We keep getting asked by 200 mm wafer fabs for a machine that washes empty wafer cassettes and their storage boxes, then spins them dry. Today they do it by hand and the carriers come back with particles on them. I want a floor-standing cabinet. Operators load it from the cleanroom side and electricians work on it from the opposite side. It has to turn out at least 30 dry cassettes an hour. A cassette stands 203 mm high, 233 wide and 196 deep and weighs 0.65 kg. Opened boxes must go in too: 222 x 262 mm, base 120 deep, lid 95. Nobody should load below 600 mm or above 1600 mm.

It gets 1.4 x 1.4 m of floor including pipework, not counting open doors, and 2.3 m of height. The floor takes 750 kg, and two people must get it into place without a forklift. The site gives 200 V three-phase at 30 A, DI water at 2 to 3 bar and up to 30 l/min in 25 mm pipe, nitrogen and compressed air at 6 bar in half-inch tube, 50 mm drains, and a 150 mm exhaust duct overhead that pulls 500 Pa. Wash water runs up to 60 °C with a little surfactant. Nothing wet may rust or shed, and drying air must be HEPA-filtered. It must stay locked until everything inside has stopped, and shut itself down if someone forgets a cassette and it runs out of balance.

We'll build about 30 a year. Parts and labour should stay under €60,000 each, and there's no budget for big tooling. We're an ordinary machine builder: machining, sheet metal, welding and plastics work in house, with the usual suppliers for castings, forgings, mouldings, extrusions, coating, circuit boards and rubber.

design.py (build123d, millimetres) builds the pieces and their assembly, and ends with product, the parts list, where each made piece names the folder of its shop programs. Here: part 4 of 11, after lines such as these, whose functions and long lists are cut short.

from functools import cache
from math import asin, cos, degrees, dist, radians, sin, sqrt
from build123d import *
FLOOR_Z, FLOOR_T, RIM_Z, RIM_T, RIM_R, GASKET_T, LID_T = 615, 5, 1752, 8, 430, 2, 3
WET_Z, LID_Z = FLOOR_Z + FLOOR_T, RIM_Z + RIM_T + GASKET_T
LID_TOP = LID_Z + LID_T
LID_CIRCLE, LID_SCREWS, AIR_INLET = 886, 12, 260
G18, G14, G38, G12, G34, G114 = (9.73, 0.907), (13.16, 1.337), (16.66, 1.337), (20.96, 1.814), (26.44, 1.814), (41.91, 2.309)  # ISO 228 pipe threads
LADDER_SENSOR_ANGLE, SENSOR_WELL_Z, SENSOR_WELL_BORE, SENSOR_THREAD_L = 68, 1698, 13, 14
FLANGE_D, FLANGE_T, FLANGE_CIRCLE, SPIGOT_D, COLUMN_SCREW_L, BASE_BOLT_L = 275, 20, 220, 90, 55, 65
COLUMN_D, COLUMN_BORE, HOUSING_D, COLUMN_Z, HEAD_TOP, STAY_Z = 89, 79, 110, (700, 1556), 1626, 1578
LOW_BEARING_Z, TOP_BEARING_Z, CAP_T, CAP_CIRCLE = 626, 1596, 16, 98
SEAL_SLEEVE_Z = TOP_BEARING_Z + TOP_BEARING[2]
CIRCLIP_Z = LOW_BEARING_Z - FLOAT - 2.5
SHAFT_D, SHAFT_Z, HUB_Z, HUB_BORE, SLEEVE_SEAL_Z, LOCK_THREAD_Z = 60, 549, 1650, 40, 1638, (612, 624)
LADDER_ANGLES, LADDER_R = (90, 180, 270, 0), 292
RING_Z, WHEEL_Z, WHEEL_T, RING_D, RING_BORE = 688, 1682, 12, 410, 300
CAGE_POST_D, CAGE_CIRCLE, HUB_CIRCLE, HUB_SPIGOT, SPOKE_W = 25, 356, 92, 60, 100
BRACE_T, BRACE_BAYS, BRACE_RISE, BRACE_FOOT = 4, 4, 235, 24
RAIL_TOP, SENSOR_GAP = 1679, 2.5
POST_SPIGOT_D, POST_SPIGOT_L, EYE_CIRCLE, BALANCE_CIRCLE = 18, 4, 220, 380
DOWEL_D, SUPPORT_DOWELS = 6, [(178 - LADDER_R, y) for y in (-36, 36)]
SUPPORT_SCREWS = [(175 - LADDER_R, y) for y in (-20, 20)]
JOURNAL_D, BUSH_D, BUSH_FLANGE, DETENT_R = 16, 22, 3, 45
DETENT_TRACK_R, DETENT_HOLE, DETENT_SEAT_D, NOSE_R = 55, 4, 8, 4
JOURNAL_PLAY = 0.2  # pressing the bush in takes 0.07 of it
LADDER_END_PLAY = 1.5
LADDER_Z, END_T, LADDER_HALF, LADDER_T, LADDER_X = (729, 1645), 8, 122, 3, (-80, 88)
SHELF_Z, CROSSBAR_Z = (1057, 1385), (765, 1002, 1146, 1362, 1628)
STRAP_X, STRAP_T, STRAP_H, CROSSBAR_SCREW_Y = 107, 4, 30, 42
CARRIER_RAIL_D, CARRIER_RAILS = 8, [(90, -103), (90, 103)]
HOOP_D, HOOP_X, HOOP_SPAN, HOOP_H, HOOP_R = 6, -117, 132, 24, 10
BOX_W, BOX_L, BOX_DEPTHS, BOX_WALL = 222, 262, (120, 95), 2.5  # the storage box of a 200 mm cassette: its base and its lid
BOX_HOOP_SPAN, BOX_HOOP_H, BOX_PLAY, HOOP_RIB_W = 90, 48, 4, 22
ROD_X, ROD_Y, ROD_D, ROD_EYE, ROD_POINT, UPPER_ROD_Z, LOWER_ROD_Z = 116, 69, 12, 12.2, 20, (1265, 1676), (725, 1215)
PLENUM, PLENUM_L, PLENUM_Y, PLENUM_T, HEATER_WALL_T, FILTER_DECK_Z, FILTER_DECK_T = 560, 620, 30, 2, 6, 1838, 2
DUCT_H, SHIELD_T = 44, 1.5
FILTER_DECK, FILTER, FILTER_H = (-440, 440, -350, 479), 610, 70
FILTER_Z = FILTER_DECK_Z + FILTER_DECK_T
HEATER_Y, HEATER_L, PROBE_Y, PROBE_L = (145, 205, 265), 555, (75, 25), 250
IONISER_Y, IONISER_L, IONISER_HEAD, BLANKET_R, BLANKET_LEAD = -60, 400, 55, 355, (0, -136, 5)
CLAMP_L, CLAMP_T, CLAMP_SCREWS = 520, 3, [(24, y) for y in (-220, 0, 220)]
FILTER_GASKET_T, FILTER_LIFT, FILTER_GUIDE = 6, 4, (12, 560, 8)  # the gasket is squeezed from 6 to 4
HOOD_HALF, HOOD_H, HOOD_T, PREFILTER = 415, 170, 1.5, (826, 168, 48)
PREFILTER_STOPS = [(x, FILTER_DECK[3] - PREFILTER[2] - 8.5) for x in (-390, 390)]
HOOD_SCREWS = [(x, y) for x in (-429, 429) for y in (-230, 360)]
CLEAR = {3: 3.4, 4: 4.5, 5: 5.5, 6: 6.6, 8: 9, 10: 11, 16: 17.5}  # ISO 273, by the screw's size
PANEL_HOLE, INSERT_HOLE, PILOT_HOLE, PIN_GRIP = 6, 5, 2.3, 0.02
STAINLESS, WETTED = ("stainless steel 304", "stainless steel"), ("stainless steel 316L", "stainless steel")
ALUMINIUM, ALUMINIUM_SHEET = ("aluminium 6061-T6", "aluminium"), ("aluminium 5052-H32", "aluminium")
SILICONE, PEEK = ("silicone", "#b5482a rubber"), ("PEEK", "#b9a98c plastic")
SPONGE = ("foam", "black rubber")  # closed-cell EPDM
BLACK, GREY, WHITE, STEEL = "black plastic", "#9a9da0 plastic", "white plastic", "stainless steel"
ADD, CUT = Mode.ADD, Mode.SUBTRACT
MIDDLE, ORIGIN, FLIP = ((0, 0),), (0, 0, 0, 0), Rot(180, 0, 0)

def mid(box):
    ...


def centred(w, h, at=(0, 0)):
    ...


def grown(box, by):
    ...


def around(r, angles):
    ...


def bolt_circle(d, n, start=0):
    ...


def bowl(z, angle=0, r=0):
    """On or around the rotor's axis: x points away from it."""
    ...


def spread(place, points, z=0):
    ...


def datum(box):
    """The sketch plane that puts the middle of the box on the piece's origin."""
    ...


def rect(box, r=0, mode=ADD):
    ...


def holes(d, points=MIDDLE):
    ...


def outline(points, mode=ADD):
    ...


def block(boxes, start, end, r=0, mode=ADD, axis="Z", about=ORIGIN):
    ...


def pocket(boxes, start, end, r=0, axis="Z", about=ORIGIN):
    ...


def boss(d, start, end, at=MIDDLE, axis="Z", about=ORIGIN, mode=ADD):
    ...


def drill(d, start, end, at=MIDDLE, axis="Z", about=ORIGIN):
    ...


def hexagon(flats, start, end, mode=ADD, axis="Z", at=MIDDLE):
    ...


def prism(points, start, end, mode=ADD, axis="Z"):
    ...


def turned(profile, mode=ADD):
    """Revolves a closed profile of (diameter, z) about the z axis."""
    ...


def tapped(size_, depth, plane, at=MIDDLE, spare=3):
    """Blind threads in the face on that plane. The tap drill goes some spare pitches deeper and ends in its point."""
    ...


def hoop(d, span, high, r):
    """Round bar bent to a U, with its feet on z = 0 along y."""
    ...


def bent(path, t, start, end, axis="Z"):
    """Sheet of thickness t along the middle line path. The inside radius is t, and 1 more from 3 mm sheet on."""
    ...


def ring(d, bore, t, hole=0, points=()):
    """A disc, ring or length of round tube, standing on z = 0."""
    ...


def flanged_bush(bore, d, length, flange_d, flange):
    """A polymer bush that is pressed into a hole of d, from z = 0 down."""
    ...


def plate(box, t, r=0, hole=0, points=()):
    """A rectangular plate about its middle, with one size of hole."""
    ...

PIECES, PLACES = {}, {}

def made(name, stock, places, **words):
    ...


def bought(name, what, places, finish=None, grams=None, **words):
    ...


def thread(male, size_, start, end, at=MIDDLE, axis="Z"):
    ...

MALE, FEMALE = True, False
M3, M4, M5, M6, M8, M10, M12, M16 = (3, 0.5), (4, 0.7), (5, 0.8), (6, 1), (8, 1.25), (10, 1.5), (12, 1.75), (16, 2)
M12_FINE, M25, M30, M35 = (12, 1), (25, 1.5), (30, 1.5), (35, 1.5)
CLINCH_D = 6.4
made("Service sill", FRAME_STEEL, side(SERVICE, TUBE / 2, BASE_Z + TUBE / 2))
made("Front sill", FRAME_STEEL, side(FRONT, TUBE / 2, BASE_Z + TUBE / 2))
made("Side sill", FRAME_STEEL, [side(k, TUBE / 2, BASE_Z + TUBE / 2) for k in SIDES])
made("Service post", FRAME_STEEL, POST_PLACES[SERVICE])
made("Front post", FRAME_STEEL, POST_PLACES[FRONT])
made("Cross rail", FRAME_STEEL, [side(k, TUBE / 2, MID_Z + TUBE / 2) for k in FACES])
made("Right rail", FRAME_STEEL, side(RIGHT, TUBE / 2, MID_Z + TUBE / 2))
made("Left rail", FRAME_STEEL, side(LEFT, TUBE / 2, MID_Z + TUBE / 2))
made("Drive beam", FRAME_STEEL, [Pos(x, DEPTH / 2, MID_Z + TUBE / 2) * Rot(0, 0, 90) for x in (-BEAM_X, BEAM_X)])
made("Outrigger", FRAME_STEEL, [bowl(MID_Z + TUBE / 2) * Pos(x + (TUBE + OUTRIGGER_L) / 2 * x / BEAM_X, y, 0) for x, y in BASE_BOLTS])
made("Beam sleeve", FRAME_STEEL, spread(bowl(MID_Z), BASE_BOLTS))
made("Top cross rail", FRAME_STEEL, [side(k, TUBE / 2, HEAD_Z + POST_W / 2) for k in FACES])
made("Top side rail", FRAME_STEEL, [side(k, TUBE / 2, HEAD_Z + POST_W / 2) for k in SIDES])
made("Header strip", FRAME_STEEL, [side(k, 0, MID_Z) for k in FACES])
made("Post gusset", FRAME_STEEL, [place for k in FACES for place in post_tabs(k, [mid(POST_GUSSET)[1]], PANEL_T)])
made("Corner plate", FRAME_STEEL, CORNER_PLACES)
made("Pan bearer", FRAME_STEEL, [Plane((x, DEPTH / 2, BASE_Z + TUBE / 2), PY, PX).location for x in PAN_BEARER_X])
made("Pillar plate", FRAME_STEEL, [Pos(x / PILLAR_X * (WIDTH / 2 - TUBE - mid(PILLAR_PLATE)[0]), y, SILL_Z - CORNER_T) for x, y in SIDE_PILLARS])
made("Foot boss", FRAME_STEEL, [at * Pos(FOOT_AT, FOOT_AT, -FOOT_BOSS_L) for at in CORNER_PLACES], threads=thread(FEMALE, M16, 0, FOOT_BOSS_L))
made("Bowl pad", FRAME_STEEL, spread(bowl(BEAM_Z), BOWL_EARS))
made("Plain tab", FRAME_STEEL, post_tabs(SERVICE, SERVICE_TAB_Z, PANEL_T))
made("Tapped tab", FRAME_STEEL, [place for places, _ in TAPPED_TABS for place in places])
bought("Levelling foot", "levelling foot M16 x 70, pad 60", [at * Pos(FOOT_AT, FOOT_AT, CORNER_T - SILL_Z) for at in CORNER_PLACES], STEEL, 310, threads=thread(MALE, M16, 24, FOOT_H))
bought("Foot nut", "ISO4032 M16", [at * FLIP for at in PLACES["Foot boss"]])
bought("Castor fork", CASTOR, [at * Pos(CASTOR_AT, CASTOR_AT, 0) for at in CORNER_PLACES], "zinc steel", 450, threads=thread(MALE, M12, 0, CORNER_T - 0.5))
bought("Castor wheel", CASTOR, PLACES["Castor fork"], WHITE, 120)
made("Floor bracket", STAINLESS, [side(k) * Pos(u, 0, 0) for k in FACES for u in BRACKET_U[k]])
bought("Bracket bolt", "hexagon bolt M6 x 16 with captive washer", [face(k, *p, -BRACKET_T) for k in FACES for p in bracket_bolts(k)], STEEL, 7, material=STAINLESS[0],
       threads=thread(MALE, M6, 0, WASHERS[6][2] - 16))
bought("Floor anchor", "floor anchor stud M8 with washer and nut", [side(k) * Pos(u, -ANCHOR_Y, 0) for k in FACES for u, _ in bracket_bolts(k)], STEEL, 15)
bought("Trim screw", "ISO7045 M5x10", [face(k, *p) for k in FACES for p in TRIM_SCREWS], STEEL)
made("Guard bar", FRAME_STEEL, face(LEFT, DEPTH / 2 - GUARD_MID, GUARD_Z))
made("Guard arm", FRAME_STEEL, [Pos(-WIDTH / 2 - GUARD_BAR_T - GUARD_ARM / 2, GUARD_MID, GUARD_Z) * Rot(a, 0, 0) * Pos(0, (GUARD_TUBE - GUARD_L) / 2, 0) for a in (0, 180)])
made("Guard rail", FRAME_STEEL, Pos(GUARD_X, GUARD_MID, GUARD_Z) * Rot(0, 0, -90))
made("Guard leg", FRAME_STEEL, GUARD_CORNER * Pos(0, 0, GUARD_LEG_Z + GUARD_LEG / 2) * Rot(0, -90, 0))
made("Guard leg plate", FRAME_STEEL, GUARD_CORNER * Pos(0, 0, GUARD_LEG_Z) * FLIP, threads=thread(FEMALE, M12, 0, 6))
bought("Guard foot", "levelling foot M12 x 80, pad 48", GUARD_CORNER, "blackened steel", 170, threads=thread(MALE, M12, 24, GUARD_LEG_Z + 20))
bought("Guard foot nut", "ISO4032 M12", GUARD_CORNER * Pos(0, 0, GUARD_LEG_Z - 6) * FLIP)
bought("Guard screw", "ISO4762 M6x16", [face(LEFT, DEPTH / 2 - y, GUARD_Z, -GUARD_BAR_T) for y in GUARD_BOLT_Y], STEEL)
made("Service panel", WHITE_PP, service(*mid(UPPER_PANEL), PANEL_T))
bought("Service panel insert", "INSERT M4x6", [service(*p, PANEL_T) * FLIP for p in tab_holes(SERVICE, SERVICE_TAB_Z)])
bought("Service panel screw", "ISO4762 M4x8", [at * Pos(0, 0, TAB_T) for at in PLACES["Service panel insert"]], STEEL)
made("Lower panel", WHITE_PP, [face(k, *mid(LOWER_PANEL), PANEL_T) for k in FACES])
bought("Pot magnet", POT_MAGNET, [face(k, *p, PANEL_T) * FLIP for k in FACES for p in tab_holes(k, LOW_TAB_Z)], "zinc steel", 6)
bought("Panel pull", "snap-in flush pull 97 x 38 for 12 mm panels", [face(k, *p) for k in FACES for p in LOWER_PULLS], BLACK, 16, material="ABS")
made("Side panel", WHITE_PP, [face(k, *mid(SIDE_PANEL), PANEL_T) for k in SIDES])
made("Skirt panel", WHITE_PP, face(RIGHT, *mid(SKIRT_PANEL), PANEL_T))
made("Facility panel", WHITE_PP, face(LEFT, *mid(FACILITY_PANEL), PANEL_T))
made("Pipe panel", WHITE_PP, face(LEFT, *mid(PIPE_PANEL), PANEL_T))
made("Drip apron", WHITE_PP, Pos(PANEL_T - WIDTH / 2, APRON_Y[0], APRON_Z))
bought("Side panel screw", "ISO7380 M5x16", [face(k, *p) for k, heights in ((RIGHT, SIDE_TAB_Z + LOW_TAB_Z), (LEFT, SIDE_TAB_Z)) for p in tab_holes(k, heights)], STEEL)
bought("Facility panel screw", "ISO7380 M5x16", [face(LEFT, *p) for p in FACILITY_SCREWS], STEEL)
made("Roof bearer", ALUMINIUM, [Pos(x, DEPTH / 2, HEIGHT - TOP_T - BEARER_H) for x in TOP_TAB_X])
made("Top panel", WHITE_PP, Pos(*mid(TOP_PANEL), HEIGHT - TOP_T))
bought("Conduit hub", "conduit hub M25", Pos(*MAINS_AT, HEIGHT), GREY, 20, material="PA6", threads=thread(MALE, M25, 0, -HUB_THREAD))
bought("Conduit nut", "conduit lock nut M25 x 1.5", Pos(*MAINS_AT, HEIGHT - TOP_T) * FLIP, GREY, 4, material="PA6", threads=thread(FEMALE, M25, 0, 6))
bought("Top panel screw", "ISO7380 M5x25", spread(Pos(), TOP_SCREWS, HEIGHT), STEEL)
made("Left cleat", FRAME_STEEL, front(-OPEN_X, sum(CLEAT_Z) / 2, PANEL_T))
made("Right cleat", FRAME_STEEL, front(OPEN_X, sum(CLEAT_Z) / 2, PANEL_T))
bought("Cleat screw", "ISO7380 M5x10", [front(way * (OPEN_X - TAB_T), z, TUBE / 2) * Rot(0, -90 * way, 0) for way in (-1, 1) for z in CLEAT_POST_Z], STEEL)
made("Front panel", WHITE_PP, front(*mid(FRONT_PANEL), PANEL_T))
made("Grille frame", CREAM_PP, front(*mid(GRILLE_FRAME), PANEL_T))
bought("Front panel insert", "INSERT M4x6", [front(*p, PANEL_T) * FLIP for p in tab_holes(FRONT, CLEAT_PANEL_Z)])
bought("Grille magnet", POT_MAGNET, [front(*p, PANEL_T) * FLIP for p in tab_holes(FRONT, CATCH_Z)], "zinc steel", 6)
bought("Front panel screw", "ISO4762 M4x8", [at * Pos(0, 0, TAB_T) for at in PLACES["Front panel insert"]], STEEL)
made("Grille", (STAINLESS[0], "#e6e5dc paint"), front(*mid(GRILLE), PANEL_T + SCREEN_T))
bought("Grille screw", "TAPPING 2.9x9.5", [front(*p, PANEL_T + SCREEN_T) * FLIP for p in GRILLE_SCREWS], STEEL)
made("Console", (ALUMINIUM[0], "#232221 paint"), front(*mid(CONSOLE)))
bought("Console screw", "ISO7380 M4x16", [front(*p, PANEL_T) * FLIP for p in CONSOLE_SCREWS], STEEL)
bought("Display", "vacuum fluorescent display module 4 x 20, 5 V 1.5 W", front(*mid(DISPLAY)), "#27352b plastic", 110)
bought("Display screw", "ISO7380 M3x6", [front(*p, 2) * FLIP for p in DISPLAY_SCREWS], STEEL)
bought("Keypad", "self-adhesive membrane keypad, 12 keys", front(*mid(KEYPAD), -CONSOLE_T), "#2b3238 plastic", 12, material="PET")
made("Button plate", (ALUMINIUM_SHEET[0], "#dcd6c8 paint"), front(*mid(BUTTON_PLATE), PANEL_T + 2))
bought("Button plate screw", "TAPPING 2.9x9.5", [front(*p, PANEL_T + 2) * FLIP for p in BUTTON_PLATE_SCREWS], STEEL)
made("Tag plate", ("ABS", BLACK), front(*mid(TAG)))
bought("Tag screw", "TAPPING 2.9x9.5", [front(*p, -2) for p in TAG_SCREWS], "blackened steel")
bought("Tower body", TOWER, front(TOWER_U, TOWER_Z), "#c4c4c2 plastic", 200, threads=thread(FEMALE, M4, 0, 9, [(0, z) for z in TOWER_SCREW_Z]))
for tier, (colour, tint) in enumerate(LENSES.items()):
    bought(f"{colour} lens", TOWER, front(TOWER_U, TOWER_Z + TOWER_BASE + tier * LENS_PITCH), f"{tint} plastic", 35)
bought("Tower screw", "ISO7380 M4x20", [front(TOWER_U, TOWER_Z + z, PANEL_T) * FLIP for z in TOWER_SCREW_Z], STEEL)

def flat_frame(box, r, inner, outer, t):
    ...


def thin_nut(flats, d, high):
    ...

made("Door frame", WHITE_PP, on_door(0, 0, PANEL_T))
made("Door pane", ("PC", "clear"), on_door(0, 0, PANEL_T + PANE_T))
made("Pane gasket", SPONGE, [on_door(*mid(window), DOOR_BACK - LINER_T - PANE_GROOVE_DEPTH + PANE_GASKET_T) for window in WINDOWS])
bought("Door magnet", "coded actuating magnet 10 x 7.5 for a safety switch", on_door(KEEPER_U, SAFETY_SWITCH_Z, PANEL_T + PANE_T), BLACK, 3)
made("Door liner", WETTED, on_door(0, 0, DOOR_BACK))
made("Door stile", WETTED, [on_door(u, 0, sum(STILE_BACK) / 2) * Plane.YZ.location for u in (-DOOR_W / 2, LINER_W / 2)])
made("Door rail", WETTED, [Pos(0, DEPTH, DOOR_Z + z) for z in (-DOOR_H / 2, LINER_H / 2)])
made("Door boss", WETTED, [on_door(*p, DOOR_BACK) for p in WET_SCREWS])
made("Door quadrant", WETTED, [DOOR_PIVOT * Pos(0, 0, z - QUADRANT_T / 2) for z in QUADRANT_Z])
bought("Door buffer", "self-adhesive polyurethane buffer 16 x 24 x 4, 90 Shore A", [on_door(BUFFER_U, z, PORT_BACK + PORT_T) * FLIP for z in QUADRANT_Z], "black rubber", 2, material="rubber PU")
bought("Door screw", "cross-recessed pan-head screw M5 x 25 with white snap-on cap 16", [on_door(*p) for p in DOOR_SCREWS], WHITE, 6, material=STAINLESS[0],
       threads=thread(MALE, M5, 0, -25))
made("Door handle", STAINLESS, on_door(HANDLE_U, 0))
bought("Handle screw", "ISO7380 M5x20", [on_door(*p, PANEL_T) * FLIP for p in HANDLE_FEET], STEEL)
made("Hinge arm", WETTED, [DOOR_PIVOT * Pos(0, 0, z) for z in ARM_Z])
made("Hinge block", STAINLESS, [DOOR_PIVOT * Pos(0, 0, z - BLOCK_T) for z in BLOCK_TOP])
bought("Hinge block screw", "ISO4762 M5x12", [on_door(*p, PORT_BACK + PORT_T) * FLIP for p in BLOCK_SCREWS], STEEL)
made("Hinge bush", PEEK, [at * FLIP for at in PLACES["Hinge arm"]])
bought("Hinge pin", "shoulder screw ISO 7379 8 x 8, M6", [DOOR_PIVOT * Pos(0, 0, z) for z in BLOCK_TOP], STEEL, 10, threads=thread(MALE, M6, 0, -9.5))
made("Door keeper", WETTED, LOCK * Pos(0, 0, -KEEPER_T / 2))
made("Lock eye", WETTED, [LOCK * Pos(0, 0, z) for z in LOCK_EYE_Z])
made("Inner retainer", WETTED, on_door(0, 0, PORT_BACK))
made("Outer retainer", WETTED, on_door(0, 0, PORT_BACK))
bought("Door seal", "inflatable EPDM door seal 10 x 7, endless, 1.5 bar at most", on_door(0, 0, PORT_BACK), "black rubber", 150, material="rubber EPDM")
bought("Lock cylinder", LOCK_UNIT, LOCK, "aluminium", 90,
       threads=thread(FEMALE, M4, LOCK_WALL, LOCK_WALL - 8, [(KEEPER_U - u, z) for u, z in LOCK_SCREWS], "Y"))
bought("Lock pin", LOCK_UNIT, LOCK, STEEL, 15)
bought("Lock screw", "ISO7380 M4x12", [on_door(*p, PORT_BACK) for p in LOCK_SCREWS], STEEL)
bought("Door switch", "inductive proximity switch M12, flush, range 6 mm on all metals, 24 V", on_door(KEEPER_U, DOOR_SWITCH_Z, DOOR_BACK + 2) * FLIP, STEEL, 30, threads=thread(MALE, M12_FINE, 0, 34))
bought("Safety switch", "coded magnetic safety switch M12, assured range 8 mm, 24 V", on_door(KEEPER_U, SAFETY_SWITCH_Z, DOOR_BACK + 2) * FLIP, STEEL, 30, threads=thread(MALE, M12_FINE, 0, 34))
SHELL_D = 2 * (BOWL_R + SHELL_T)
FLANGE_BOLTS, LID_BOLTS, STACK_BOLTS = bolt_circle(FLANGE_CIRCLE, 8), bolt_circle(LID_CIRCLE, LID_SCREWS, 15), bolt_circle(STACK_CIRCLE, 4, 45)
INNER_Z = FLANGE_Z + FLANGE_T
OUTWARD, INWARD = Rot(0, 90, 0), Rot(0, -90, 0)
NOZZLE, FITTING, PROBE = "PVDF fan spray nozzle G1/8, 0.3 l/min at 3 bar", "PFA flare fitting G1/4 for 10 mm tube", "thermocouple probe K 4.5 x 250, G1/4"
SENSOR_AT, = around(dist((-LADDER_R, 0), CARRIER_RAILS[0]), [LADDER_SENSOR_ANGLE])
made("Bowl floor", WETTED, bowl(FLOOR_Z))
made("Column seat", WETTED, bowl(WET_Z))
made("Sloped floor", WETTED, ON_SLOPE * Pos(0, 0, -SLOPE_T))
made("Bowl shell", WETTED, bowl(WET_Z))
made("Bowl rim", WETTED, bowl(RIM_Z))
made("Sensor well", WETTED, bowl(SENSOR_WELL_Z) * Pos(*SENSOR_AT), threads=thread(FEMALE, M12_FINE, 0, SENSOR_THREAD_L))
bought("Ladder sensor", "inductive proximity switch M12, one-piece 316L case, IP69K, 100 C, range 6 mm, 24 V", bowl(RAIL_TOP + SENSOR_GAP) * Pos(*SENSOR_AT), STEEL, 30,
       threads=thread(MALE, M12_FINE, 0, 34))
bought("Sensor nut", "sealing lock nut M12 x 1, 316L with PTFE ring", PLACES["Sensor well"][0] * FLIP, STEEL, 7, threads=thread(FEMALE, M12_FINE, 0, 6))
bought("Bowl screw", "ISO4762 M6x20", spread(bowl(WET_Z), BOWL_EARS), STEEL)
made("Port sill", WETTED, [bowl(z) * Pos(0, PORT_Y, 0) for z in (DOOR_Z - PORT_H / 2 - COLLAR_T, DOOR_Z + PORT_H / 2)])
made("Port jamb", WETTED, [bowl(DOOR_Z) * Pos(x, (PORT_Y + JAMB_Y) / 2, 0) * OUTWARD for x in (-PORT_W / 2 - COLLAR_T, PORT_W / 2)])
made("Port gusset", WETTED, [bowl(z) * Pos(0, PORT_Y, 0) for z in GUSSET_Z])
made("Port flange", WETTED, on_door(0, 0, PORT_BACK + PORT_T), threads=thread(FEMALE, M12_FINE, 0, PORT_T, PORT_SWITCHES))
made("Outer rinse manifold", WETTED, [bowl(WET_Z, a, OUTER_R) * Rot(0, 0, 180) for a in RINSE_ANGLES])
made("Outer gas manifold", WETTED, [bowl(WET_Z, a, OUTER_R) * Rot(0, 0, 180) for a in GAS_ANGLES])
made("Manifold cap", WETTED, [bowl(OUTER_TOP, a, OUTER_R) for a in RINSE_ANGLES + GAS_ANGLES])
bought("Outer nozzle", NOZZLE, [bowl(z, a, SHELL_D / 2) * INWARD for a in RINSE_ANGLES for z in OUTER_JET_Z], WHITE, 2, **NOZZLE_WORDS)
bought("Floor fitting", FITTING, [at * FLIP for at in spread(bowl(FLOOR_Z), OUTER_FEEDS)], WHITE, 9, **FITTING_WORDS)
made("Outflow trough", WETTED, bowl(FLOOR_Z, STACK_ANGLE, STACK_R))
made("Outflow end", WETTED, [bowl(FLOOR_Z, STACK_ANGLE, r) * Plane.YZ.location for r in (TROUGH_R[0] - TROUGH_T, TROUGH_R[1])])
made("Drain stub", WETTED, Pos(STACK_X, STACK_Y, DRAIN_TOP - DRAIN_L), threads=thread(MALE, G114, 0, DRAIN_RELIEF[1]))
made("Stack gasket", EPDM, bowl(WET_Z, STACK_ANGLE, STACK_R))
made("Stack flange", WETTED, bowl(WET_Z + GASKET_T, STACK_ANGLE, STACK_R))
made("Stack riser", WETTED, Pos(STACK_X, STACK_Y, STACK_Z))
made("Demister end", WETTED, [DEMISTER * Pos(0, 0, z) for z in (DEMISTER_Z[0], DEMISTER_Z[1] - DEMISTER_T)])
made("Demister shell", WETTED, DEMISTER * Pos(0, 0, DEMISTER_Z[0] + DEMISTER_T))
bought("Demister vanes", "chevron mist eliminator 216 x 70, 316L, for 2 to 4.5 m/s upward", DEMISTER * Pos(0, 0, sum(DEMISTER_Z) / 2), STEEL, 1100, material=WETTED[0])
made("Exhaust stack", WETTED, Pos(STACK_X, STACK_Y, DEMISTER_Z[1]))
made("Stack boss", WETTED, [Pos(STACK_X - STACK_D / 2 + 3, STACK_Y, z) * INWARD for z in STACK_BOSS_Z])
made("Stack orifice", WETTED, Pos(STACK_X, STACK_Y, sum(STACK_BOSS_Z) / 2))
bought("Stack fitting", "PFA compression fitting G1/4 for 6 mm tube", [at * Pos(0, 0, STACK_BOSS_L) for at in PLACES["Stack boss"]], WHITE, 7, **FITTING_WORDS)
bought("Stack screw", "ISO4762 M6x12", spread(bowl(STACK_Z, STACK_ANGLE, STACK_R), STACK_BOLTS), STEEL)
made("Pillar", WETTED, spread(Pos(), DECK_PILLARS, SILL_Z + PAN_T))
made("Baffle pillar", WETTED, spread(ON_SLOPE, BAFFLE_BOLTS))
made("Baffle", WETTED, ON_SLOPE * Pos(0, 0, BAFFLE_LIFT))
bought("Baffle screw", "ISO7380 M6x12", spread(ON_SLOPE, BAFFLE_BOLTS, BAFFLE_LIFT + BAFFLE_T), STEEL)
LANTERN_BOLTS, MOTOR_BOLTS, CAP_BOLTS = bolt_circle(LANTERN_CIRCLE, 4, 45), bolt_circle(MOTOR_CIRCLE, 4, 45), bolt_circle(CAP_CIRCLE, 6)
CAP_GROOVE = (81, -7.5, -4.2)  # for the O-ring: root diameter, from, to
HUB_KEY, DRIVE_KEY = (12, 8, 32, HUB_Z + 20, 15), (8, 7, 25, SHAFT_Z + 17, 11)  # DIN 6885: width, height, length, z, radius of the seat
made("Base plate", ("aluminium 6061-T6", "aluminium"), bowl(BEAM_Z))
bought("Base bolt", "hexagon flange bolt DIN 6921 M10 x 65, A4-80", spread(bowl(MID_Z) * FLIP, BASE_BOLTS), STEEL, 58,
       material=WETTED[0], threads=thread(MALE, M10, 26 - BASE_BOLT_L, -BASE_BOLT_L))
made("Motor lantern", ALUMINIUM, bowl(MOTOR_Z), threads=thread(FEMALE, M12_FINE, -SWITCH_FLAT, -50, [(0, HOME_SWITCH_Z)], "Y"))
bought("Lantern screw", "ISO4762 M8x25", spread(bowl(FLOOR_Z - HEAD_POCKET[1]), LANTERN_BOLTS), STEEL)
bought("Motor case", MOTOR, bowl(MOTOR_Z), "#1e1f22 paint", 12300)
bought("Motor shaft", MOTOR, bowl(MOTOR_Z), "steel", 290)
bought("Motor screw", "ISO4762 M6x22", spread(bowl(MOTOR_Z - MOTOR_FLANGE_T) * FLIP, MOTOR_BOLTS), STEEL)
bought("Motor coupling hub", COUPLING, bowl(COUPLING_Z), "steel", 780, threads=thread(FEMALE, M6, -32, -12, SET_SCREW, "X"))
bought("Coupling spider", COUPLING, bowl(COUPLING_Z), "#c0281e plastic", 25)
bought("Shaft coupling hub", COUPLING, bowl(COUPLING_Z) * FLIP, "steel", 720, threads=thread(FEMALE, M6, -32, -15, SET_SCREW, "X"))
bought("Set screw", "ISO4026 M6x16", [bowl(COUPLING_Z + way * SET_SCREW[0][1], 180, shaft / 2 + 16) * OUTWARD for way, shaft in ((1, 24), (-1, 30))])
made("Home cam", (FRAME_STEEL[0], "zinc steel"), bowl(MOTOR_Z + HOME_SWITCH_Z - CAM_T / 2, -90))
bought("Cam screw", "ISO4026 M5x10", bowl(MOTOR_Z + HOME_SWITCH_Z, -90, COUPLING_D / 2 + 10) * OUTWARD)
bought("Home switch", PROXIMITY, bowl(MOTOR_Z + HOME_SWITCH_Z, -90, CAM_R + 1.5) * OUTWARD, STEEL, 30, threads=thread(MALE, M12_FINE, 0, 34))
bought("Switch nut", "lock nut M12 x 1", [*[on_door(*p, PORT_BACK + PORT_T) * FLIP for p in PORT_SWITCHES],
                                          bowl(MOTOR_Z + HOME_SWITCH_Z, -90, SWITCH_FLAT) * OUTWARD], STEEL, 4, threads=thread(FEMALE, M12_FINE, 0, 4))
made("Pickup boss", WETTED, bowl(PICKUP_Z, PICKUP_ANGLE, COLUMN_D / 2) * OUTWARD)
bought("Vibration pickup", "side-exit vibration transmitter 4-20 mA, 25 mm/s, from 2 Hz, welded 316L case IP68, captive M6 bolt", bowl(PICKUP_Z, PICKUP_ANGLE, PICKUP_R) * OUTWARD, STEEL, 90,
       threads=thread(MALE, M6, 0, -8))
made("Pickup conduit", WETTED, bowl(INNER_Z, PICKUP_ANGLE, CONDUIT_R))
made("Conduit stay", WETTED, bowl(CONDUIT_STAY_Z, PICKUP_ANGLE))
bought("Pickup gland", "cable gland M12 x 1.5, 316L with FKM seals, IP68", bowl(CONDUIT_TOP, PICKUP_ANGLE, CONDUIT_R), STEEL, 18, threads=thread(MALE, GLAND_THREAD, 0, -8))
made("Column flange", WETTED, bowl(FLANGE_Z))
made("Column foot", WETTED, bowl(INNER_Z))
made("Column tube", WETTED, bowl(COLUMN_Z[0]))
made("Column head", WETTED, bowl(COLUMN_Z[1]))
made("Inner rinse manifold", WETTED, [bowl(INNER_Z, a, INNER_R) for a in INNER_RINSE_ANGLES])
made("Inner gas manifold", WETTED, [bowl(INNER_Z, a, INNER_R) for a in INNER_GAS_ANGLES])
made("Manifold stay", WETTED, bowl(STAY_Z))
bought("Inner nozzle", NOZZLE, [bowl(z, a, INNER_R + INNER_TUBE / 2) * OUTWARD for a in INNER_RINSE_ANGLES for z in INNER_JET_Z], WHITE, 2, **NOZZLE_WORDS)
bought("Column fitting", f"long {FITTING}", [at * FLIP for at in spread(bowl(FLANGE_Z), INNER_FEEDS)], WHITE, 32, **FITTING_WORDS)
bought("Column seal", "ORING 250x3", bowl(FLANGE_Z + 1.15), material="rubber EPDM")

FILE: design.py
bought("Column screw", "sealing flange bolt M10 x 55, A4-80, EPDM O-ring under the head, locking patch", spread(bowl(INNER_Z), FLANGE_BOLTS), STEEL, 52,
       material=WETTED[0], threads=thread(MALE, M10, 26 - COLUMN_SCREW_L, -COLUMN_SCREW_L))
made("Rotor shaft", WETTED, bowl(SHAFT_Z), threads=thread(MALE, M35, *[z - SHAFT_Z for z in LOCK_THREAD_Z]))
bought("Top bearing inner", "BEARING 6209", bowl(TOP_BEARING_Z))
bought("Top bearing outer", "BEARING 6209", bowl(TOP_BEARING_Z))
bought("Low bearing inner", "BEARING 6207", bowl(LOW_BEARING_Z))
bought("Low bearing outer", "BEARING 6207", bowl(LOW_BEARING_Z))
bought("Circlip", "internal circlip DIN 472 72 x 2.5", bowl(CIRCLIP_Z), STEEL, 20, material="spring steel", flexible=True)
made("Seal sleeve", (WETTED[0], "#3d403f paint"), bowl(SEAL_SLEEVE_Z))  # the colour of its chromium oxide
bought("Sleeve seal", "ORING 41x2", bowl(SLEEVE_SEAL_Z), material="rubber FKM")
bought("Low locknut", "self-locking bearing nut M35 x 1.5", bowl(LOW_BEARING_Z) * FLIP, "steel", 60, threads=thread(FEMALE, M35, 0, 8))
made("Bearing cap", WETTED, bowl(HEAD_TOP))
bought("Cap seal", "ORING 80x2.5", bowl(HEAD_TOP + sum(CAP_GROOVE[1:]) / 2), material="rubber FKM")
bought("Shaft seal", "rotary lip seal 55 x 72 x 8, FKM", bowl(HEAD_TOP + CAP_T - 9), "black rubber", 20, material="rubber FKM")
bought("Cap screw", "ISO4762 M5x25", spread(bowl(HEAD_TOP + CAP_T), CAP_BOLTS), STEEL)
bought("Hub key", "parallel key DIN 6885 A 12 x 8 x 32", bowl(HUB_KEY[3], 0, HUB_KEY[4]), STEEL, 22)
bought("Drive key", "parallel key DIN 6885 A 8 x 7 x 25", bowl(DRIVE_KEY[3], 0, DRIVE_KEY[4]), STEEL, 10)


# ---------------------------------------------------------------- rotor

CAGE_POSTS, HUB_BOLTS = bolt_circle(CAGE_CIRCLE, 4, 45), bolt_circle(HUB_CIRCLE, 6, 30)
BALANCE_HOLES = bolt_circle(BALANCE_CIRCLE, 8, 22.5)
HUB_KEYWAY = HUB_BORE / 2 + 3.3  # DIN 6885


def cage_holes(post_side):
    """Seats for the posts, screws and dowels of the ladder supports, and threads for balancing screws."""
    supports = [Rot(0, 0, a) * Pos(LADDER_R, 0) for a in LADDER_ANGLES]
    drill(CLEAR[10], 0, WHEEL_T, CAGE_POSTS)
    drill(POST_SPIGOT_D, post_side - POST_SPIGOT_L - 0.5, post_side + POST_SPIGOT_L + 0.5, CAGE_POSTS)
    drill(8, 0, WHEEL_T, [p for at in supports for p in spread(at, SUPPORT_SCREWS)])
    drill(DOWEL_D - PIN_GRIP, 0, WHEEL_T, [p for at in supports for p in spread(at, SUPPORT_DOWELS)])
    drill(8, 0, WHEEL_T, BALANCE_HOLES)


def make_rotor_hub():
    """Its skirt throws water clear of the shaft seal."""
    seat = WHEEL_Z - HUB_Z
    with BuildPart() as part:
        turned([(HUB_BORE + 2, 0), (116, 0), (116, -18), (124, -18), (124, seat - 1), (122, seat), (HUB_SPIGOT - 0.05, seat), (HUB_SPIGOT - 0.05, seat + WHEEL_T - 1),
                (HUB_SPIGOT - 2, seat + WHEEL_T), (HUB_BORE, seat + WHEEL_T), (HUB_BORE, 1)])
        pocket((0, HUB_KEYWAY, -HUB_KEY[0] / 2, HUB_KEY[0] / 2), 0, seat + WHEEL_T)
        tapped(M8, 16, Plane.XY.offset(seat), HUB_BOLTS)
    return part.part


def make_hub_washer():
    return ring(56, 13, 6)


def make_rotor_wheel():
    with BuildPart() as part:
        with BuildSketch() as plan:
            Circle(RING_D / 2)
            holes(RING_BORE)
            for a in (45, -45):
                Rectangle(CAGE_CIRCLE, SPOKE_W, rotation=a)
            fillet(plan.edges().filter_by(GeomType.LINE).vertices(), 10)
            holes(HUB_SPIGOT)
            holes(CLEAR[8], HUB_BOLTS)
            holes(10, bolt_circle(EYE_CIRCLE, 2, 45))  # for eye bolts
        extrude(amount=WHEEL_T)
        cage_holes(0)
    return part.part


def make_rotor_ring():
    with BuildPart() as part:
        with BuildSketch():
            Circle(RING_D / 2)
            holes(RING_BORE)
        extrude(amount=WHEEL_T)
        cage_holes(WHEEL_T)
    return part.part


def make_cage_post():
    length, spigot = WHEEL_Z - RING_Z - WHEEL_T, POST_SPIGOT_D - 0.04
    end = [(0, -POST_SPIGOT_L), (spigot - 1, -POST_SPIGOT_L), (spigot, 0.5 - POST_SPIGOT_L), (spigot, 0), (CAGE_POST_D, 0)]
    with BuildPart() as part:
        turned(end + [(d, length - z) for d, z in end[::-1]])
        tapped(M10, 25, Pos(0, 0, -POST_SPIGOT_L) * FLIP)
        tapped(M10, 25, Pos(0, 0, length + POST_SPIGOT_L))
    return part.part


BRACE_R = CAGE_CIRCLE / 2 * cos(radians(45))


def make_cage_brace():
    """A zigzag between two posts, which makes the cage a truss."""
    half = BRACE_R - CAGE_POST_D / 2
    knots = [(half * (-1) ** k, (k - BRACE_BAYS / 2) * BRACE_RISE) for k in range(BRACE_BAYS + 1)]
    with BuildPart() as part:
        with BuildSketch():
            for (x0, y0), (x1, y1) in zip(knots, knots[1:]):
                outline([(x0, y0 - BRACE_FOOT / 2), (x1, y1 - BRACE_FOOT / 2), (x1, y1 + BRACE_FOOT / 2), (x0, y0 + BRACE_FOOT / 2)])
        extrude(amount=BRACE_T)
    return part.part


def make_ladder_support():
    root = RING_BORE / 2 - LADDER_R
    with BuildPart() as part:
        with BuildSketch() as plan:
            outline([(root, -45), (root + 60, -45), (DETENT_R + 20, -26), (DETENT_R + 20, 26), (root + 60, 45), (root, 45)])
            fillet(plan.vertices(), 12)
            holes(BUSH_D)
            holes(12, [(DETENT_R, 0)])
            holes(CLEAR[8], SUPPORT_SCREWS)
            holes(DOWEL_D, SUPPORT_DOWELS)
        extrude(amount=WHEEL_T)
    return part.part


def make_pivot_bush():
    return flanged_bush(JOURNAL_D, BUSH_D, WHEEL_T, 30, BUSH_FLANGE)


def pivot(shoulder):
    """About its seat on the ladder's end plate."""
    d, tip = JOURNAL_D - JOURNAL_PLAY, shoulder + BUSH_FLANGE + WHEEL_T
    with BuildPart() as part:
        turned([(0, -END_T), (JOURNAL_D - 0.2, -END_T), (JOURNAL_D - 0.2, 0), (28, 0), (28, shoulder), (d, shoulder), (d, tip - 1), (d - 2, tip), (0, tip)])
    return part.part


LOW_SUPPORT_Z, TOP_SUPPORT_Z = RING_Z + WHEEL_T, WHEEL_Z + WHEEL_T


def make_lower_pivot():
    return pivot(LADDER_Z[0] - END_T - LOW_SUPPORT_Z - WHEEL_T - BUSH_FLANGE)


def make_upper_pivot():
    return pivot(TOP_SUPPORT_Z - BUSH_FLANGE - LADDER_END_PLAY - LADDER_Z[1] - END_T)


RAIL_FACE_X = CARRIER_RAILS[0][0] - CARRIER_RAIL_D / 2
BOX_HOOP_X = [RAIL_FACE_X - deep - BOX_PLAY - HOOP_D / 2 for deep in BOX_DEPTHS]
PLACE_Z, DETENT_SEATS = (LADDER_Z[0], *SHELF_Z), around(DETENT_R, (0, 180))


def shelf_outline(half, box_hoop_x, solid_r=0):
    """A carrier's footprint, open for spray and drainage, with a rib for the box hoop."""
    edge = [(HOOP_X - 8, 72), (LADDER_X[0], half), (LADDER_X[1], half), (STRAP_X - 5, half - 14)]
    outline(edge + [(x, -y) for x, y in edge[::-1]])
    for way in (-1, 1):
        left, right, *across = centred(152, 68, (0, way * 62))
        rect((left, box_hoop_x - HOOP_RIB_W / 2, *across), 10, CUT)
        rect((box_hoop_x + HOOP_RIB_W / 2, right, *across), 10, CUT)
    if solid_r:
        Circle(solid_r)
    holes(CARRIER_RAIL_D + 0.2, CARRIER_RAILS)
    holes(HOOP_D + 0.2, [(x, way * span / 2) for x, span in ((HOOP_X, HOOP_SPAN), (box_hoop_x, BOX_HOOP_SPAN)) for way in (-1, 1)])


def make_ladder_end():
    """The detent runs on an unbroken track with two conical seats: for running, and half a turn on for loading."""
    with BuildPart() as part:
        with BuildSketch():
            shelf_outline(LADDER_HALF + LADDER_T, BOX_HOOP_X[0], DETENT_TRACK_R)
            holes(JOURNAL_D)
        extrude(amount=END_T)
        with Locations(FLIP), Locations(*DETENT_SEATS):
            CounterSinkHole(DETENT_HOLE / 2, DETENT_SEAT_D / 2, counter_sink_angle=90)
    return part.part


def make_ladder_shelf():
    with BuildPart() as part:
        with BuildSketch():
            shelf_outline(LADDER_HALF, BOX_HOOP_X[1])
            rect((-104, 86, -14, 14), 10, CUT)
        extrude(amount=LADDER_T)
    return part.part


LADDER_SIDE = (*LADDER_X, *LADDER_Z)


def make_ladder_side():
    levels = (LADDER_Z[0], *SHELF_Z, LADDER_Z[1])
    with BuildPart() as part:
        with BuildSketch(datum(LADDER_SIDE)):
            rect(LADDER_SIDE)
            for low, high in zip(levels, levels[1:]):
                for z0, z1 in ((low + 20, (low + high) / 2 - 14), ((low + high) / 2 + 14, high - 23)):
                    rect((LADDER_X[0] + 26, LADDER_X[1] - 26, z0, z1), 20, CUT)
        extrude(amount=LADDER_T)
    return part.part


STRAP_EDGE = [(LADDER_X[1] - 23, LADDER_HALF - STRAP_T / 2), (LADDER_X[1] + 1, LADDER_HALF - STRAP_T / 2), (STRAP_X - STRAP_T / 2, 92)]
STRAP_PATH = STRAP_EDGE + [(x, -y) for x, y in STRAP_EDGE[::-1]]


def make_ladder_strap():
    with BuildPart() as part:
        bent(STRAP_PATH, STRAP_T, -STRAP_H / 2, STRAP_H / 2)
        drill(5, STRAP_X - STRAP_T, STRAP_X, [(-CROSSBAR_SCREW_Y, 0), (CROSSBAR_SCREW_Y, 0)], "X")
    return part.part

def make_ladder_crossbar():
    eye = ROD_X - STRAP_X
    with BuildPart() as part:
        with BuildSketch():
            rect((0, 6, -ROD_Y, ROD_Y))
            with Locations((eye, -ROD_Y), (eye, ROD_Y)):
                Circle(eye)
                holes(ROD_EYE)
        extrude(amount=6, both=True)
        drill(CLEAR[5], 0, 6, [(-CROSSBAR_SCREW_Y, 0), (CROSSBAR_SCREW_Y, 0)], "X")
    return part.part


def ladder_rod(low, high):
    with BuildPart() as part:
        turned([(0, 0), (4, 0), (ROD_D, ROD_POINT), (ROD_D, high - low - ROD_POINT), (4, high - low), (0, high - low)])
    return part.part


def make_upper_rod():
    return ladder_rod(*UPPER_ROD_Z)


def make_lower_rod():
    return ladder_rod(*LOWER_ROD_Z)


def make_carrier_rail():
    """Spinning presses the carriers' flanges against two of these. Its tip stands above the ladder, for the ladder sensor."""
    with BuildPart() as part:
        boss(CARRIER_RAIL_D, -END_T, RAIL_TOP - LADDER_Z[0])
    return part.part


def make_carrier_hoop():
    """Keeps a carrier on its shelf at washing speed; the carrier is lifted in over it."""
    with BuildPart() as part:
        hoop(HOOP_D, HOOP_SPAN, HOOP_H, HOOP_R)
    return part.part


def make_box_hoop():
    """Stands behind a box's base or lid, and inside the hollow of a cassette: the two lower places take either."""
    with BuildPart() as part:
        hoop(HOOP_D, BOX_HOOP_SPAN, BOX_HOOP_H, HOOP_R)
    return part.part


def make_detent_body():
    """About the underside of the ladder's end plate."""
    with BuildPart() as part:
        turned([(0, -30), (12, -30), (12, -4), (8.1, -4), (8.1, -17), (0, -17)])
        hexagon(6, -30, -26, CUT)
    return part.part


def make_detent_nut():
    return thin_nut(18, 12, 6)


def make_detent_pin():
    centre = DETENT_SEAT_D / 2 - NOSE_R * sqrt(2)
    with BuildPart() as part:
        boss(2 * NOSE_R, -14, centre)
        with Locations((0, 0, centre)):
            Sphere(NOSE_R, arc_size1=0, align=(Align.CENTER, Align.CENTER, Align.MIN))
    return part.part


def make_cassette():
    """A carrier for 25 wafers of 200 mm, standing on its H-bar end, open toward +x."""
    wall = [(78, 96), (78, 116.5), (72, 116.5), (72, 106), (-34, 106), (-92, 62), (-118, 62), (-118, 56), (-78, 56), (-28, 96)]
    with BuildPart() as part:
        for way in (-1, 1):
            prism([(x, way * y) for x, y in wall], 0, 203)
        with BuildSketch(*[Plane.XY.offset(25.4 + 6.35 * k) for k in range(25)]):
            Circle(101)
            rect((0, 80, -101, 101))
        extrude(amount=0.9, both=True, mode=CUT)
        block((-12, 12, -100, 100), 0, 12)
        prism([(60, 100), (-30, 100), (-84, 58), (-84, -58), (-30, -100), (60, -100)], 197, 203)
    return part.part


def box_half(deep):
    """On edge, with its rim at x = 0 and open toward +x, so that spinning empties it."""
    outside = (-BOX_W / 2, BOX_W / 2, 0, BOX_L)
    with BuildPart() as part:
        block(outside, -deep, 0, 6, axis="X")
        pocket(grown(outside, -BOX_WALL), BOX_WALL - deep, 0, 6 - BOX_WALL, "X")
    return part.part


def make_box_base():
    return box_half(BOX_DEPTHS[0])


def make_box_lid():
    return box_half(BOX_DEPTHS[1])


LADDERS = [bowl(0, a, LADDER_R) for a in LADDER_ANGLES]


def on_ladders(*places):
    return [ladder * place for ladder in LADDERS for place in places]


DETENT = "stainless spring plunger M12 with round PEEK nose, 60 N"
made("Rotor hub", WETTED, bowl(HUB_Z))
made("Hub washer", WETTED, bowl(TOP_SUPPORT_Z))
bought("Shaft screw", "ISO4762 M12x30", bowl(TOP_SUPPORT_Z + 6), STEEL)
made("Rotor wheel", WETTED, bowl(WHEEL_Z))
bought("Hub screw", "ISO4762 M8x25", spread(bowl(TOP_SUPPORT_Z), HUB_BOLTS), STEEL)
made("Rotor ring", WETTED, bowl(RING_Z))
made("Cage post", WETTED, spread(bowl(LOW_SUPPORT_Z), CAGE_POSTS))
made("Cage brace", WETTED, [bowl((LOW_SUPPORT_Z + WHEEL_Z) / 2, a, BRACE_R - BRACE_T) * Plane.YZ.location for a in LADDER_ANGLES])
bought("Cage screw", "ISO4762 M10x30", spread(bowl(TOP_SUPPORT_Z), CAGE_POSTS) + spread(bowl(RING_Z) * FLIP, CAGE_POSTS), STEEL)
made("Ladder support", WETTED, on_ladders(Pos(0, 0, LOW_SUPPORT_Z)) + on_ladders(Pos(0, 0, TOP_SUPPORT_Z)), threads=thread(FEMALE, M12, 0, WHEEL_T, [(DETENT_R, 0)]))
bought("Support dowel", f"ISO2338 {DOWEL_D}x20", [p for at in PLACES["Ladder support"] for p in spread(at, SUPPORT_DOWELS, -10)], STEEL)
bought("Support screw", "ISO4017 M8x25", [p for at in PLACES["Ladder support"] for p in spread(at, SUPPORT_SCREWS, WHEEL_T)], STEEL)
made("Pivot bush", PEEK, on_ladders(Pos(0, 0, LOW_SUPPORT_Z + WHEEL_T)) + on_ladders(Pos(0, 0, TOP_SUPPORT_Z) * FLIP))
bought("Detent body", DETENT, on_ladders(Pos(DETENT_R, 0, LADDER_Z[0] - END_T)), STEEL, 14, threads=thread(MALE, M12, -4, -30))
bought("Detent pin", DETENT, PLACES["Detent body"], PEEK[1], 1, material=PEEK[0])
bought("Detent nut", "thin nut ISO 4035 M12, stainless", on_ladders(Pos(DETENT_R, 0, LOW_SUPPORT_Z) * FLIP), STEEL, 8, threads=thread(FEMALE, M12, 0, 6))
made("Ladder end", WETTED, on_ladders(Pos(0, 0, LADDER_Z[0] - END_T), Pos(0, 0, LADDER_Z[1])))
made("Lower pivot", WETTED, on_ladders(Pos(0, 0, LADDER_Z[0] - END_T) * FLIP))
made("Upper pivot", WETTED, on_ladders(Pos(0, 0, LADDER_Z[1] + END_T)))
made("Ladder side", WETTED, on_ladders(*[Pos(mid(LADDER_SIDE)[0], y, mid(LADDER_SIDE)[1]) * Rot(90, 0, 0) for y in (-LADDER_HALF, LADDER_HALF + LADDER_T)]))
made("Ladder shelf", WETTED, on_ladders(*[Pos(0, 0, z - LADDER_T) for z in SHELF_Z]))
made("Carrier rail", WETTED, on_ladders(*spread(Pos(), CARRIER_RAILS, LADDER_Z[0])))
made("Carrier hoop", WETTED, on_ladders(*[Pos(HOOP_X, 0, z - LADDER_T) for z in PLACE_Z]))
made("Box hoop", WETTED, on_ladders(*[Pos(x, 0, z - LADDER_T) for x, z in zip(BOX_HOOP_X, PLACE_Z)]))
made("Ladder strap", WETTED, on_ladders(*[Pos(0, 0, z) for z in CROSSBAR_Z]))
made("Ladder crossbar", WETTED, on_ladders(*[Pos(STRAP_X, 0, z) for z in CROSSBAR_Z]))
bought("Crossbar screw", "ISO7380 M5x12", on_ladders(*[Pos(STRAP_X + 6, way * CROSSBAR_SCREW_Y, z) * OUTWARD for z in CROSSBAR_Z for way in (-1, 1)]), STEEL)
made("Upper rod", WETTED, on_ladders(*[Pos(ROD_X, y, UPPER_ROD_Z[0]) for y in (-ROD_Y, ROD_Y)]))
made("Lower rod", WETTED, on_ladders(*[Pos(ROD_X, y, LOWER_ROD_Z[0]) for y in (-ROD_Y, ROD_Y)]))
bought("Cassette", "wafer cassette 200 mm, 25 slots", on_ladders(Pos(8, 0, SHELF_Z[1]))[::2], "#d9d6c6 plastic", 650, material="PFA", prop=True)
for half_name, half_z, half_grams in zip(("base", "lid"), PLACE_Z, (510, 440)):
    bought(f"Box {half_name}", f"{half_name} of a storage box for a 200 mm cassette", on_ladders(Pos(RAIL_FACE_X, 0, half_z))[::2], "clear", half_grams, material="PC", prop=True)


# ---------------------------------------------------------------- air unit

PLENUM_H = FILTER_DECK_Z - LID_TOP
PLENUM_PATH = [(PLENUM / 2, -PLENUM_L / 2), (-PLENUM / 2, -PLENUM_L / 2), (-PLENUM / 2, 0)]  # two halves, butt-welded to a U
FILTER_HOOK, FILTER_CLAMP = (Pos(0, PLENUM_Y, 0) * Rot(0, 0, a) * Pos(FILTER / 2, 0, 0) for a in (-90, 90))
CLAMP_LIP = FILTER_LIFT + FILTER_H + CLAMP_T / 2
CLAMP_PATH = [(-35, CLAMP_LIP + 6), (-18, CLAMP_LIP), (5.5, CLAMP_LIP), (5.5, CLAMP_T / 2), (38, CLAMP_T / 2)]
SHIELD = ((PLENUM_T - PLENUM) / 2, PLENUM / 2, PLENUM_Y + (PLENUM_T - PLENUM_L) / 2, PLENUM_Y + (PLENUM_L - PLENUM_T) / 2 - DUCT_H)
HOOD_EDGE = [(FILTER_DECK[1], HOOD_T / 2), (HOOD_HALF - HOOD_T / 2, HOOD_T / 2), (HOOD_HALF - HOOD_T / 2, HOOD_H - HOOD_T / 2)]
HOOD_PATH = HOOD_EDGE + [(-x, z) for x, z in HOOD_EDGE[::-1]]

def make_bowl_lid():
    with BuildPart() as part:
        with BuildSketch():
            Circle(SHELL_D / 2)
            holes(AIR_INLET)
            holes(SENSOR_WELL_BORE, [SENSOR_AT])
            holes(CLEAR[6], LID_BOLTS)
        extrude(amount=LID_T)
    return part.part


def make_plenum_wall():
    with BuildPart() as part:
        bent(PLENUM_PATH, PLENUM_T, 0, PLENUM_H)
    return part.part


def in_duct(*ys):
    return [(y, DUCT_H / 2) for y in ys]


def make_heater_wall():
    with BuildPart() as part:
        with BuildSketch():
            rect(centred(PLENUM_L + 10, PLENUM_H, (PLENUM_Y, PLENUM_H / 2)))
            holes(M30[0], in_duct(*HEATER_Y))
            holes(G14[0], in_duct(*PROBE_Y))
            holes(G12[0], in_duct(IONISER_Y))
        extrude(amount=HEATER_WALL_T)
    return part.part


def make_heat_shield():
    """Hides the heaters from the filter. Cold air runs forward over it, and back under it at 4.5 m/s across the heaters, probes and ioniser."""
    return plate(SHIELD, SHIELD_T, 3)


def make_filter_guide():
    return plate(centred(*FILTER_GUIDE[:2]), FILTER_GUIDE[2], 4)


def make_filter_deck():
    with BuildPart() as part:
        with BuildSketch():
            rect(FILTER_DECK, 6)
            rect(centred(PLENUM - 10, PLENUM - 10, (0, PLENUM_Y)), 6, CUT)
            holes(CLINCH_D, HOOD_SCREWS)
            with Locations(FILTER_CLAMP):
                holes(CLINCH_D, CLAMP_SCREWS)
        extrude(amount=FILTER_DECK_T)
    return part.part


def make_filter_hook():
    """The filter's rear edge slides under the flared lip."""
    with BuildPart() as part:
        bent(CLAMP_PATH, CLAMP_T, -CLAMP_L / 2, CLAMP_L / 2, "Y")
    return part.part


def make_filter_clamp():
    """Screwed down over the filter's front edge, it squeezes the gasket by a third."""
    with BuildPart() as part:
        bent(CLAMP_PATH, CLAMP_T, -CLAMP_L / 2, CLAMP_L / 2, "Y")
        drill(CLEAR[5], 0, CLAMP_T, CLAMP_SCREWS)
    return part.part


def make_intake_hood():
    with BuildPart() as part:
        bent(HOOD_PATH, HOOD_T, FILTER_DECK[2] + 5, FILTER_DECK[3], "Y")
        drill(CLEAR[5], 0, HOOD_T, HOOD_SCREWS)
    return part.part


def make_hood_end():
    return plate(centred(2 * HOOD_HALF, HOOD_H), HOOD_T, 3)


def make_air_heater():
    """1300 cm2 of sheath and fins: 1.15 W/cm2."""
    fins = [(d, z + dz) for z in range(7 - HEATER_L, -27, 4) for d, dz in ((16, 0), (28, 0), (28, 0.5), (16, 0.5))]
    with BuildPart() as part:
        turned([(0, -HEATER_L), (16, -HEATER_L), *fins, (16, -12), (M30[0], -12), (M30[0], 0), (22, 0), (22, 35), (0, 35)])
        hexagon(36, 0, 10)
    return part.part


def make_air_filter():
    with BuildPart() as part:
        block(centred(FILTER, FILTER), 0, FILTER_H)
        pocket(centred(FILTER - 40, FILTER - 40), 0, 8)
        pocket(centred(FILTER - 40, FILTER - 40), FILTER_H - 8, FILTER_H)
    return part.part


def make_filter_gasket():
    """Drawn free."""
    return flat_frame(centred(FILTER - 36, FILTER - 36), 2, 0, 16, FILTER_GASKET_T)


def make_prefilter():
    return plate(centred(*PREFILTER[:2]), PREFILTER[2], 2)


def make_ioniser():
    """Only the rod with its sunk emitter points stands in the warm air; the electronics are in the head, outside."""
    with BuildPart() as part:
        turned([(0, -IONISER_L), (16, -IONISER_L), (16, -10), (G12[0], -10), (G12[0], 0), (16, 0), (16, 20), (32, 20), (32, IONISER_HEAD), (0, IONISER_HEAD)])
        hexagon(27, 0, 8)
        drill(7, -8, -4, [(0, z) for z in range(15 - IONISER_L, 216 - IONISER_L, 50)], "Y")
    return part.part


def make_blanket_heater():
    with BuildPart() as part:
        block(centred(100, 280), 0, 1.5, 8)
        block(centred(24, 24, (0, BLANKET_LEAD[1] + 12)), 0, 9, 4)
    return part.part


HEATER_WALL = bowl(LID_TOP, 0, PLENUM / 2) * Plane.YZ.location
made("Lid gasket", SILICONE, bowl(RIM_Z + RIM_T))
made("Bowl lid", WETTED, bowl(LID_Z))
bought("Lid bolt", "ISO4017 M6x12", spread(bowl(LID_TOP), LID_BOLTS), STEEL)
made("Plenum wall", WETTED, [bowl(LID_TOP) * Pos(0, PLENUM_Y, 0), bowl(FILTER_DECK_Z) * Pos(0, PLENUM_Y, 0) * FLIP])
made("Heater wall", WETTED, HEATER_WALL)
made("Heat shield", WETTED, bowl(LID_TOP + DUCT_H) * Pos(*mid(SHIELD)))
made("Filter deck", WETTED, bowl(FILTER_DECK_Z))
made("Filter guide", WETTED, spread(bowl(FILTER_Z), [(way * ((FILTER + FILTER_GUIDE[0]) / 2 + 0.25), PLENUM_Y) for way in (-1, 1)]))
bought("Deck nut", "CLINCH M5", [bowl(FILTER_DECK_Z) * at * FLIP for at in spread(Pos(), HOOD_SCREWS) + spread(FILTER_CLAMP, CLAMP_SCREWS)], STEEL)
bought("Air heater", "finned screw-plug air heater M30 x 1.5, 200 V 1500 W with thermal cut-out", spread(HEATER_WALL, in_duct(*HEATER_Y), HEATER_WALL_T),
       STEEL, 850, threads=thread(MALE, M30, 0, -12))
bought("Air probe", PROBE, spread(HEATER_WALL, in_duct(*PROBE_Y), HEATER_WALL_T), STEEL, 55, threads=thread(MALE, G14, 0, -8))
bought("Ioniser", "screw-in ionising bar G1/2, stainless and ceramic rod for 150 C, 24 V 5 W", spread(HEATER_WALL, in_duct(IONISER_Y), HEATER_WALL_T),
       STEEL, 380, threads=thread(MALE, G12, 0, -10))
bought("Blanket heater", "self-adhesive heating blanket 200 V 200 W with thermostat and thermal fuse", [bowl(LID_TOP, a, -BLANKET_R) for a in (90, 0)], "#b5482a plastic", 70)
HEPA = "HEPA filter panel 610 x 610 x 70 with 6 mm foam gasket"
bought("Air filter", HEPA, bowl(FILTER_Z + FILTER_LIFT) * Pos(0, PLENUM_Y, 0), "aluminium", 4200)
bought("Filter gasket", HEPA, bowl(FILTER_Z) * Pos(0, PLENUM_Y, 0), SPONGE[1], 35, material=SPONGE[0])
made("Filter hook", WETTED, bowl(FILTER_Z) * FILTER_HOOK)
made("Prefilter stop", WETTED, spread(bowl(FILTER_Z), PREFILTER_STOPS))  # the air presses the prefilter's frame against them
made("Filter clamp", STAINLESS, bowl(FILTER_Z) * FILTER_CLAMP)
bought("Filter clamp screw", "ISO7380 M5x12", spread(bowl(FILTER_Z) * FILTER_CLAMP, CLAMP_SCREWS, CLAMP_T), STEEL)
made("Intake hood", ALUMINIUM_SHEET, bowl(FILTER_Z))
made("Hood end", ALUMINIUM_SHEET, bowl(FILTER_Z + HOOD_H / 2) * Pos(0, FILTER_DECK[2] + 5, 0) * Rot(90, 0, 0))
bought("Hood screw", "ISO7380 M5x8", spread(bowl(FILTER_Z + HOOD_T), HOOD_SCREWS), STEEL)
bought("Prefilter", "prefilter pad G4 in a stiff frame, 826 x 168 x 48", bowl(FILTER_Z + PREFILTER[1] / 2) * Pos(0, FILTER_DECK[3], 0) * Rot(90, 0, 0), "#a9a79e plastic", 200, material="foam")
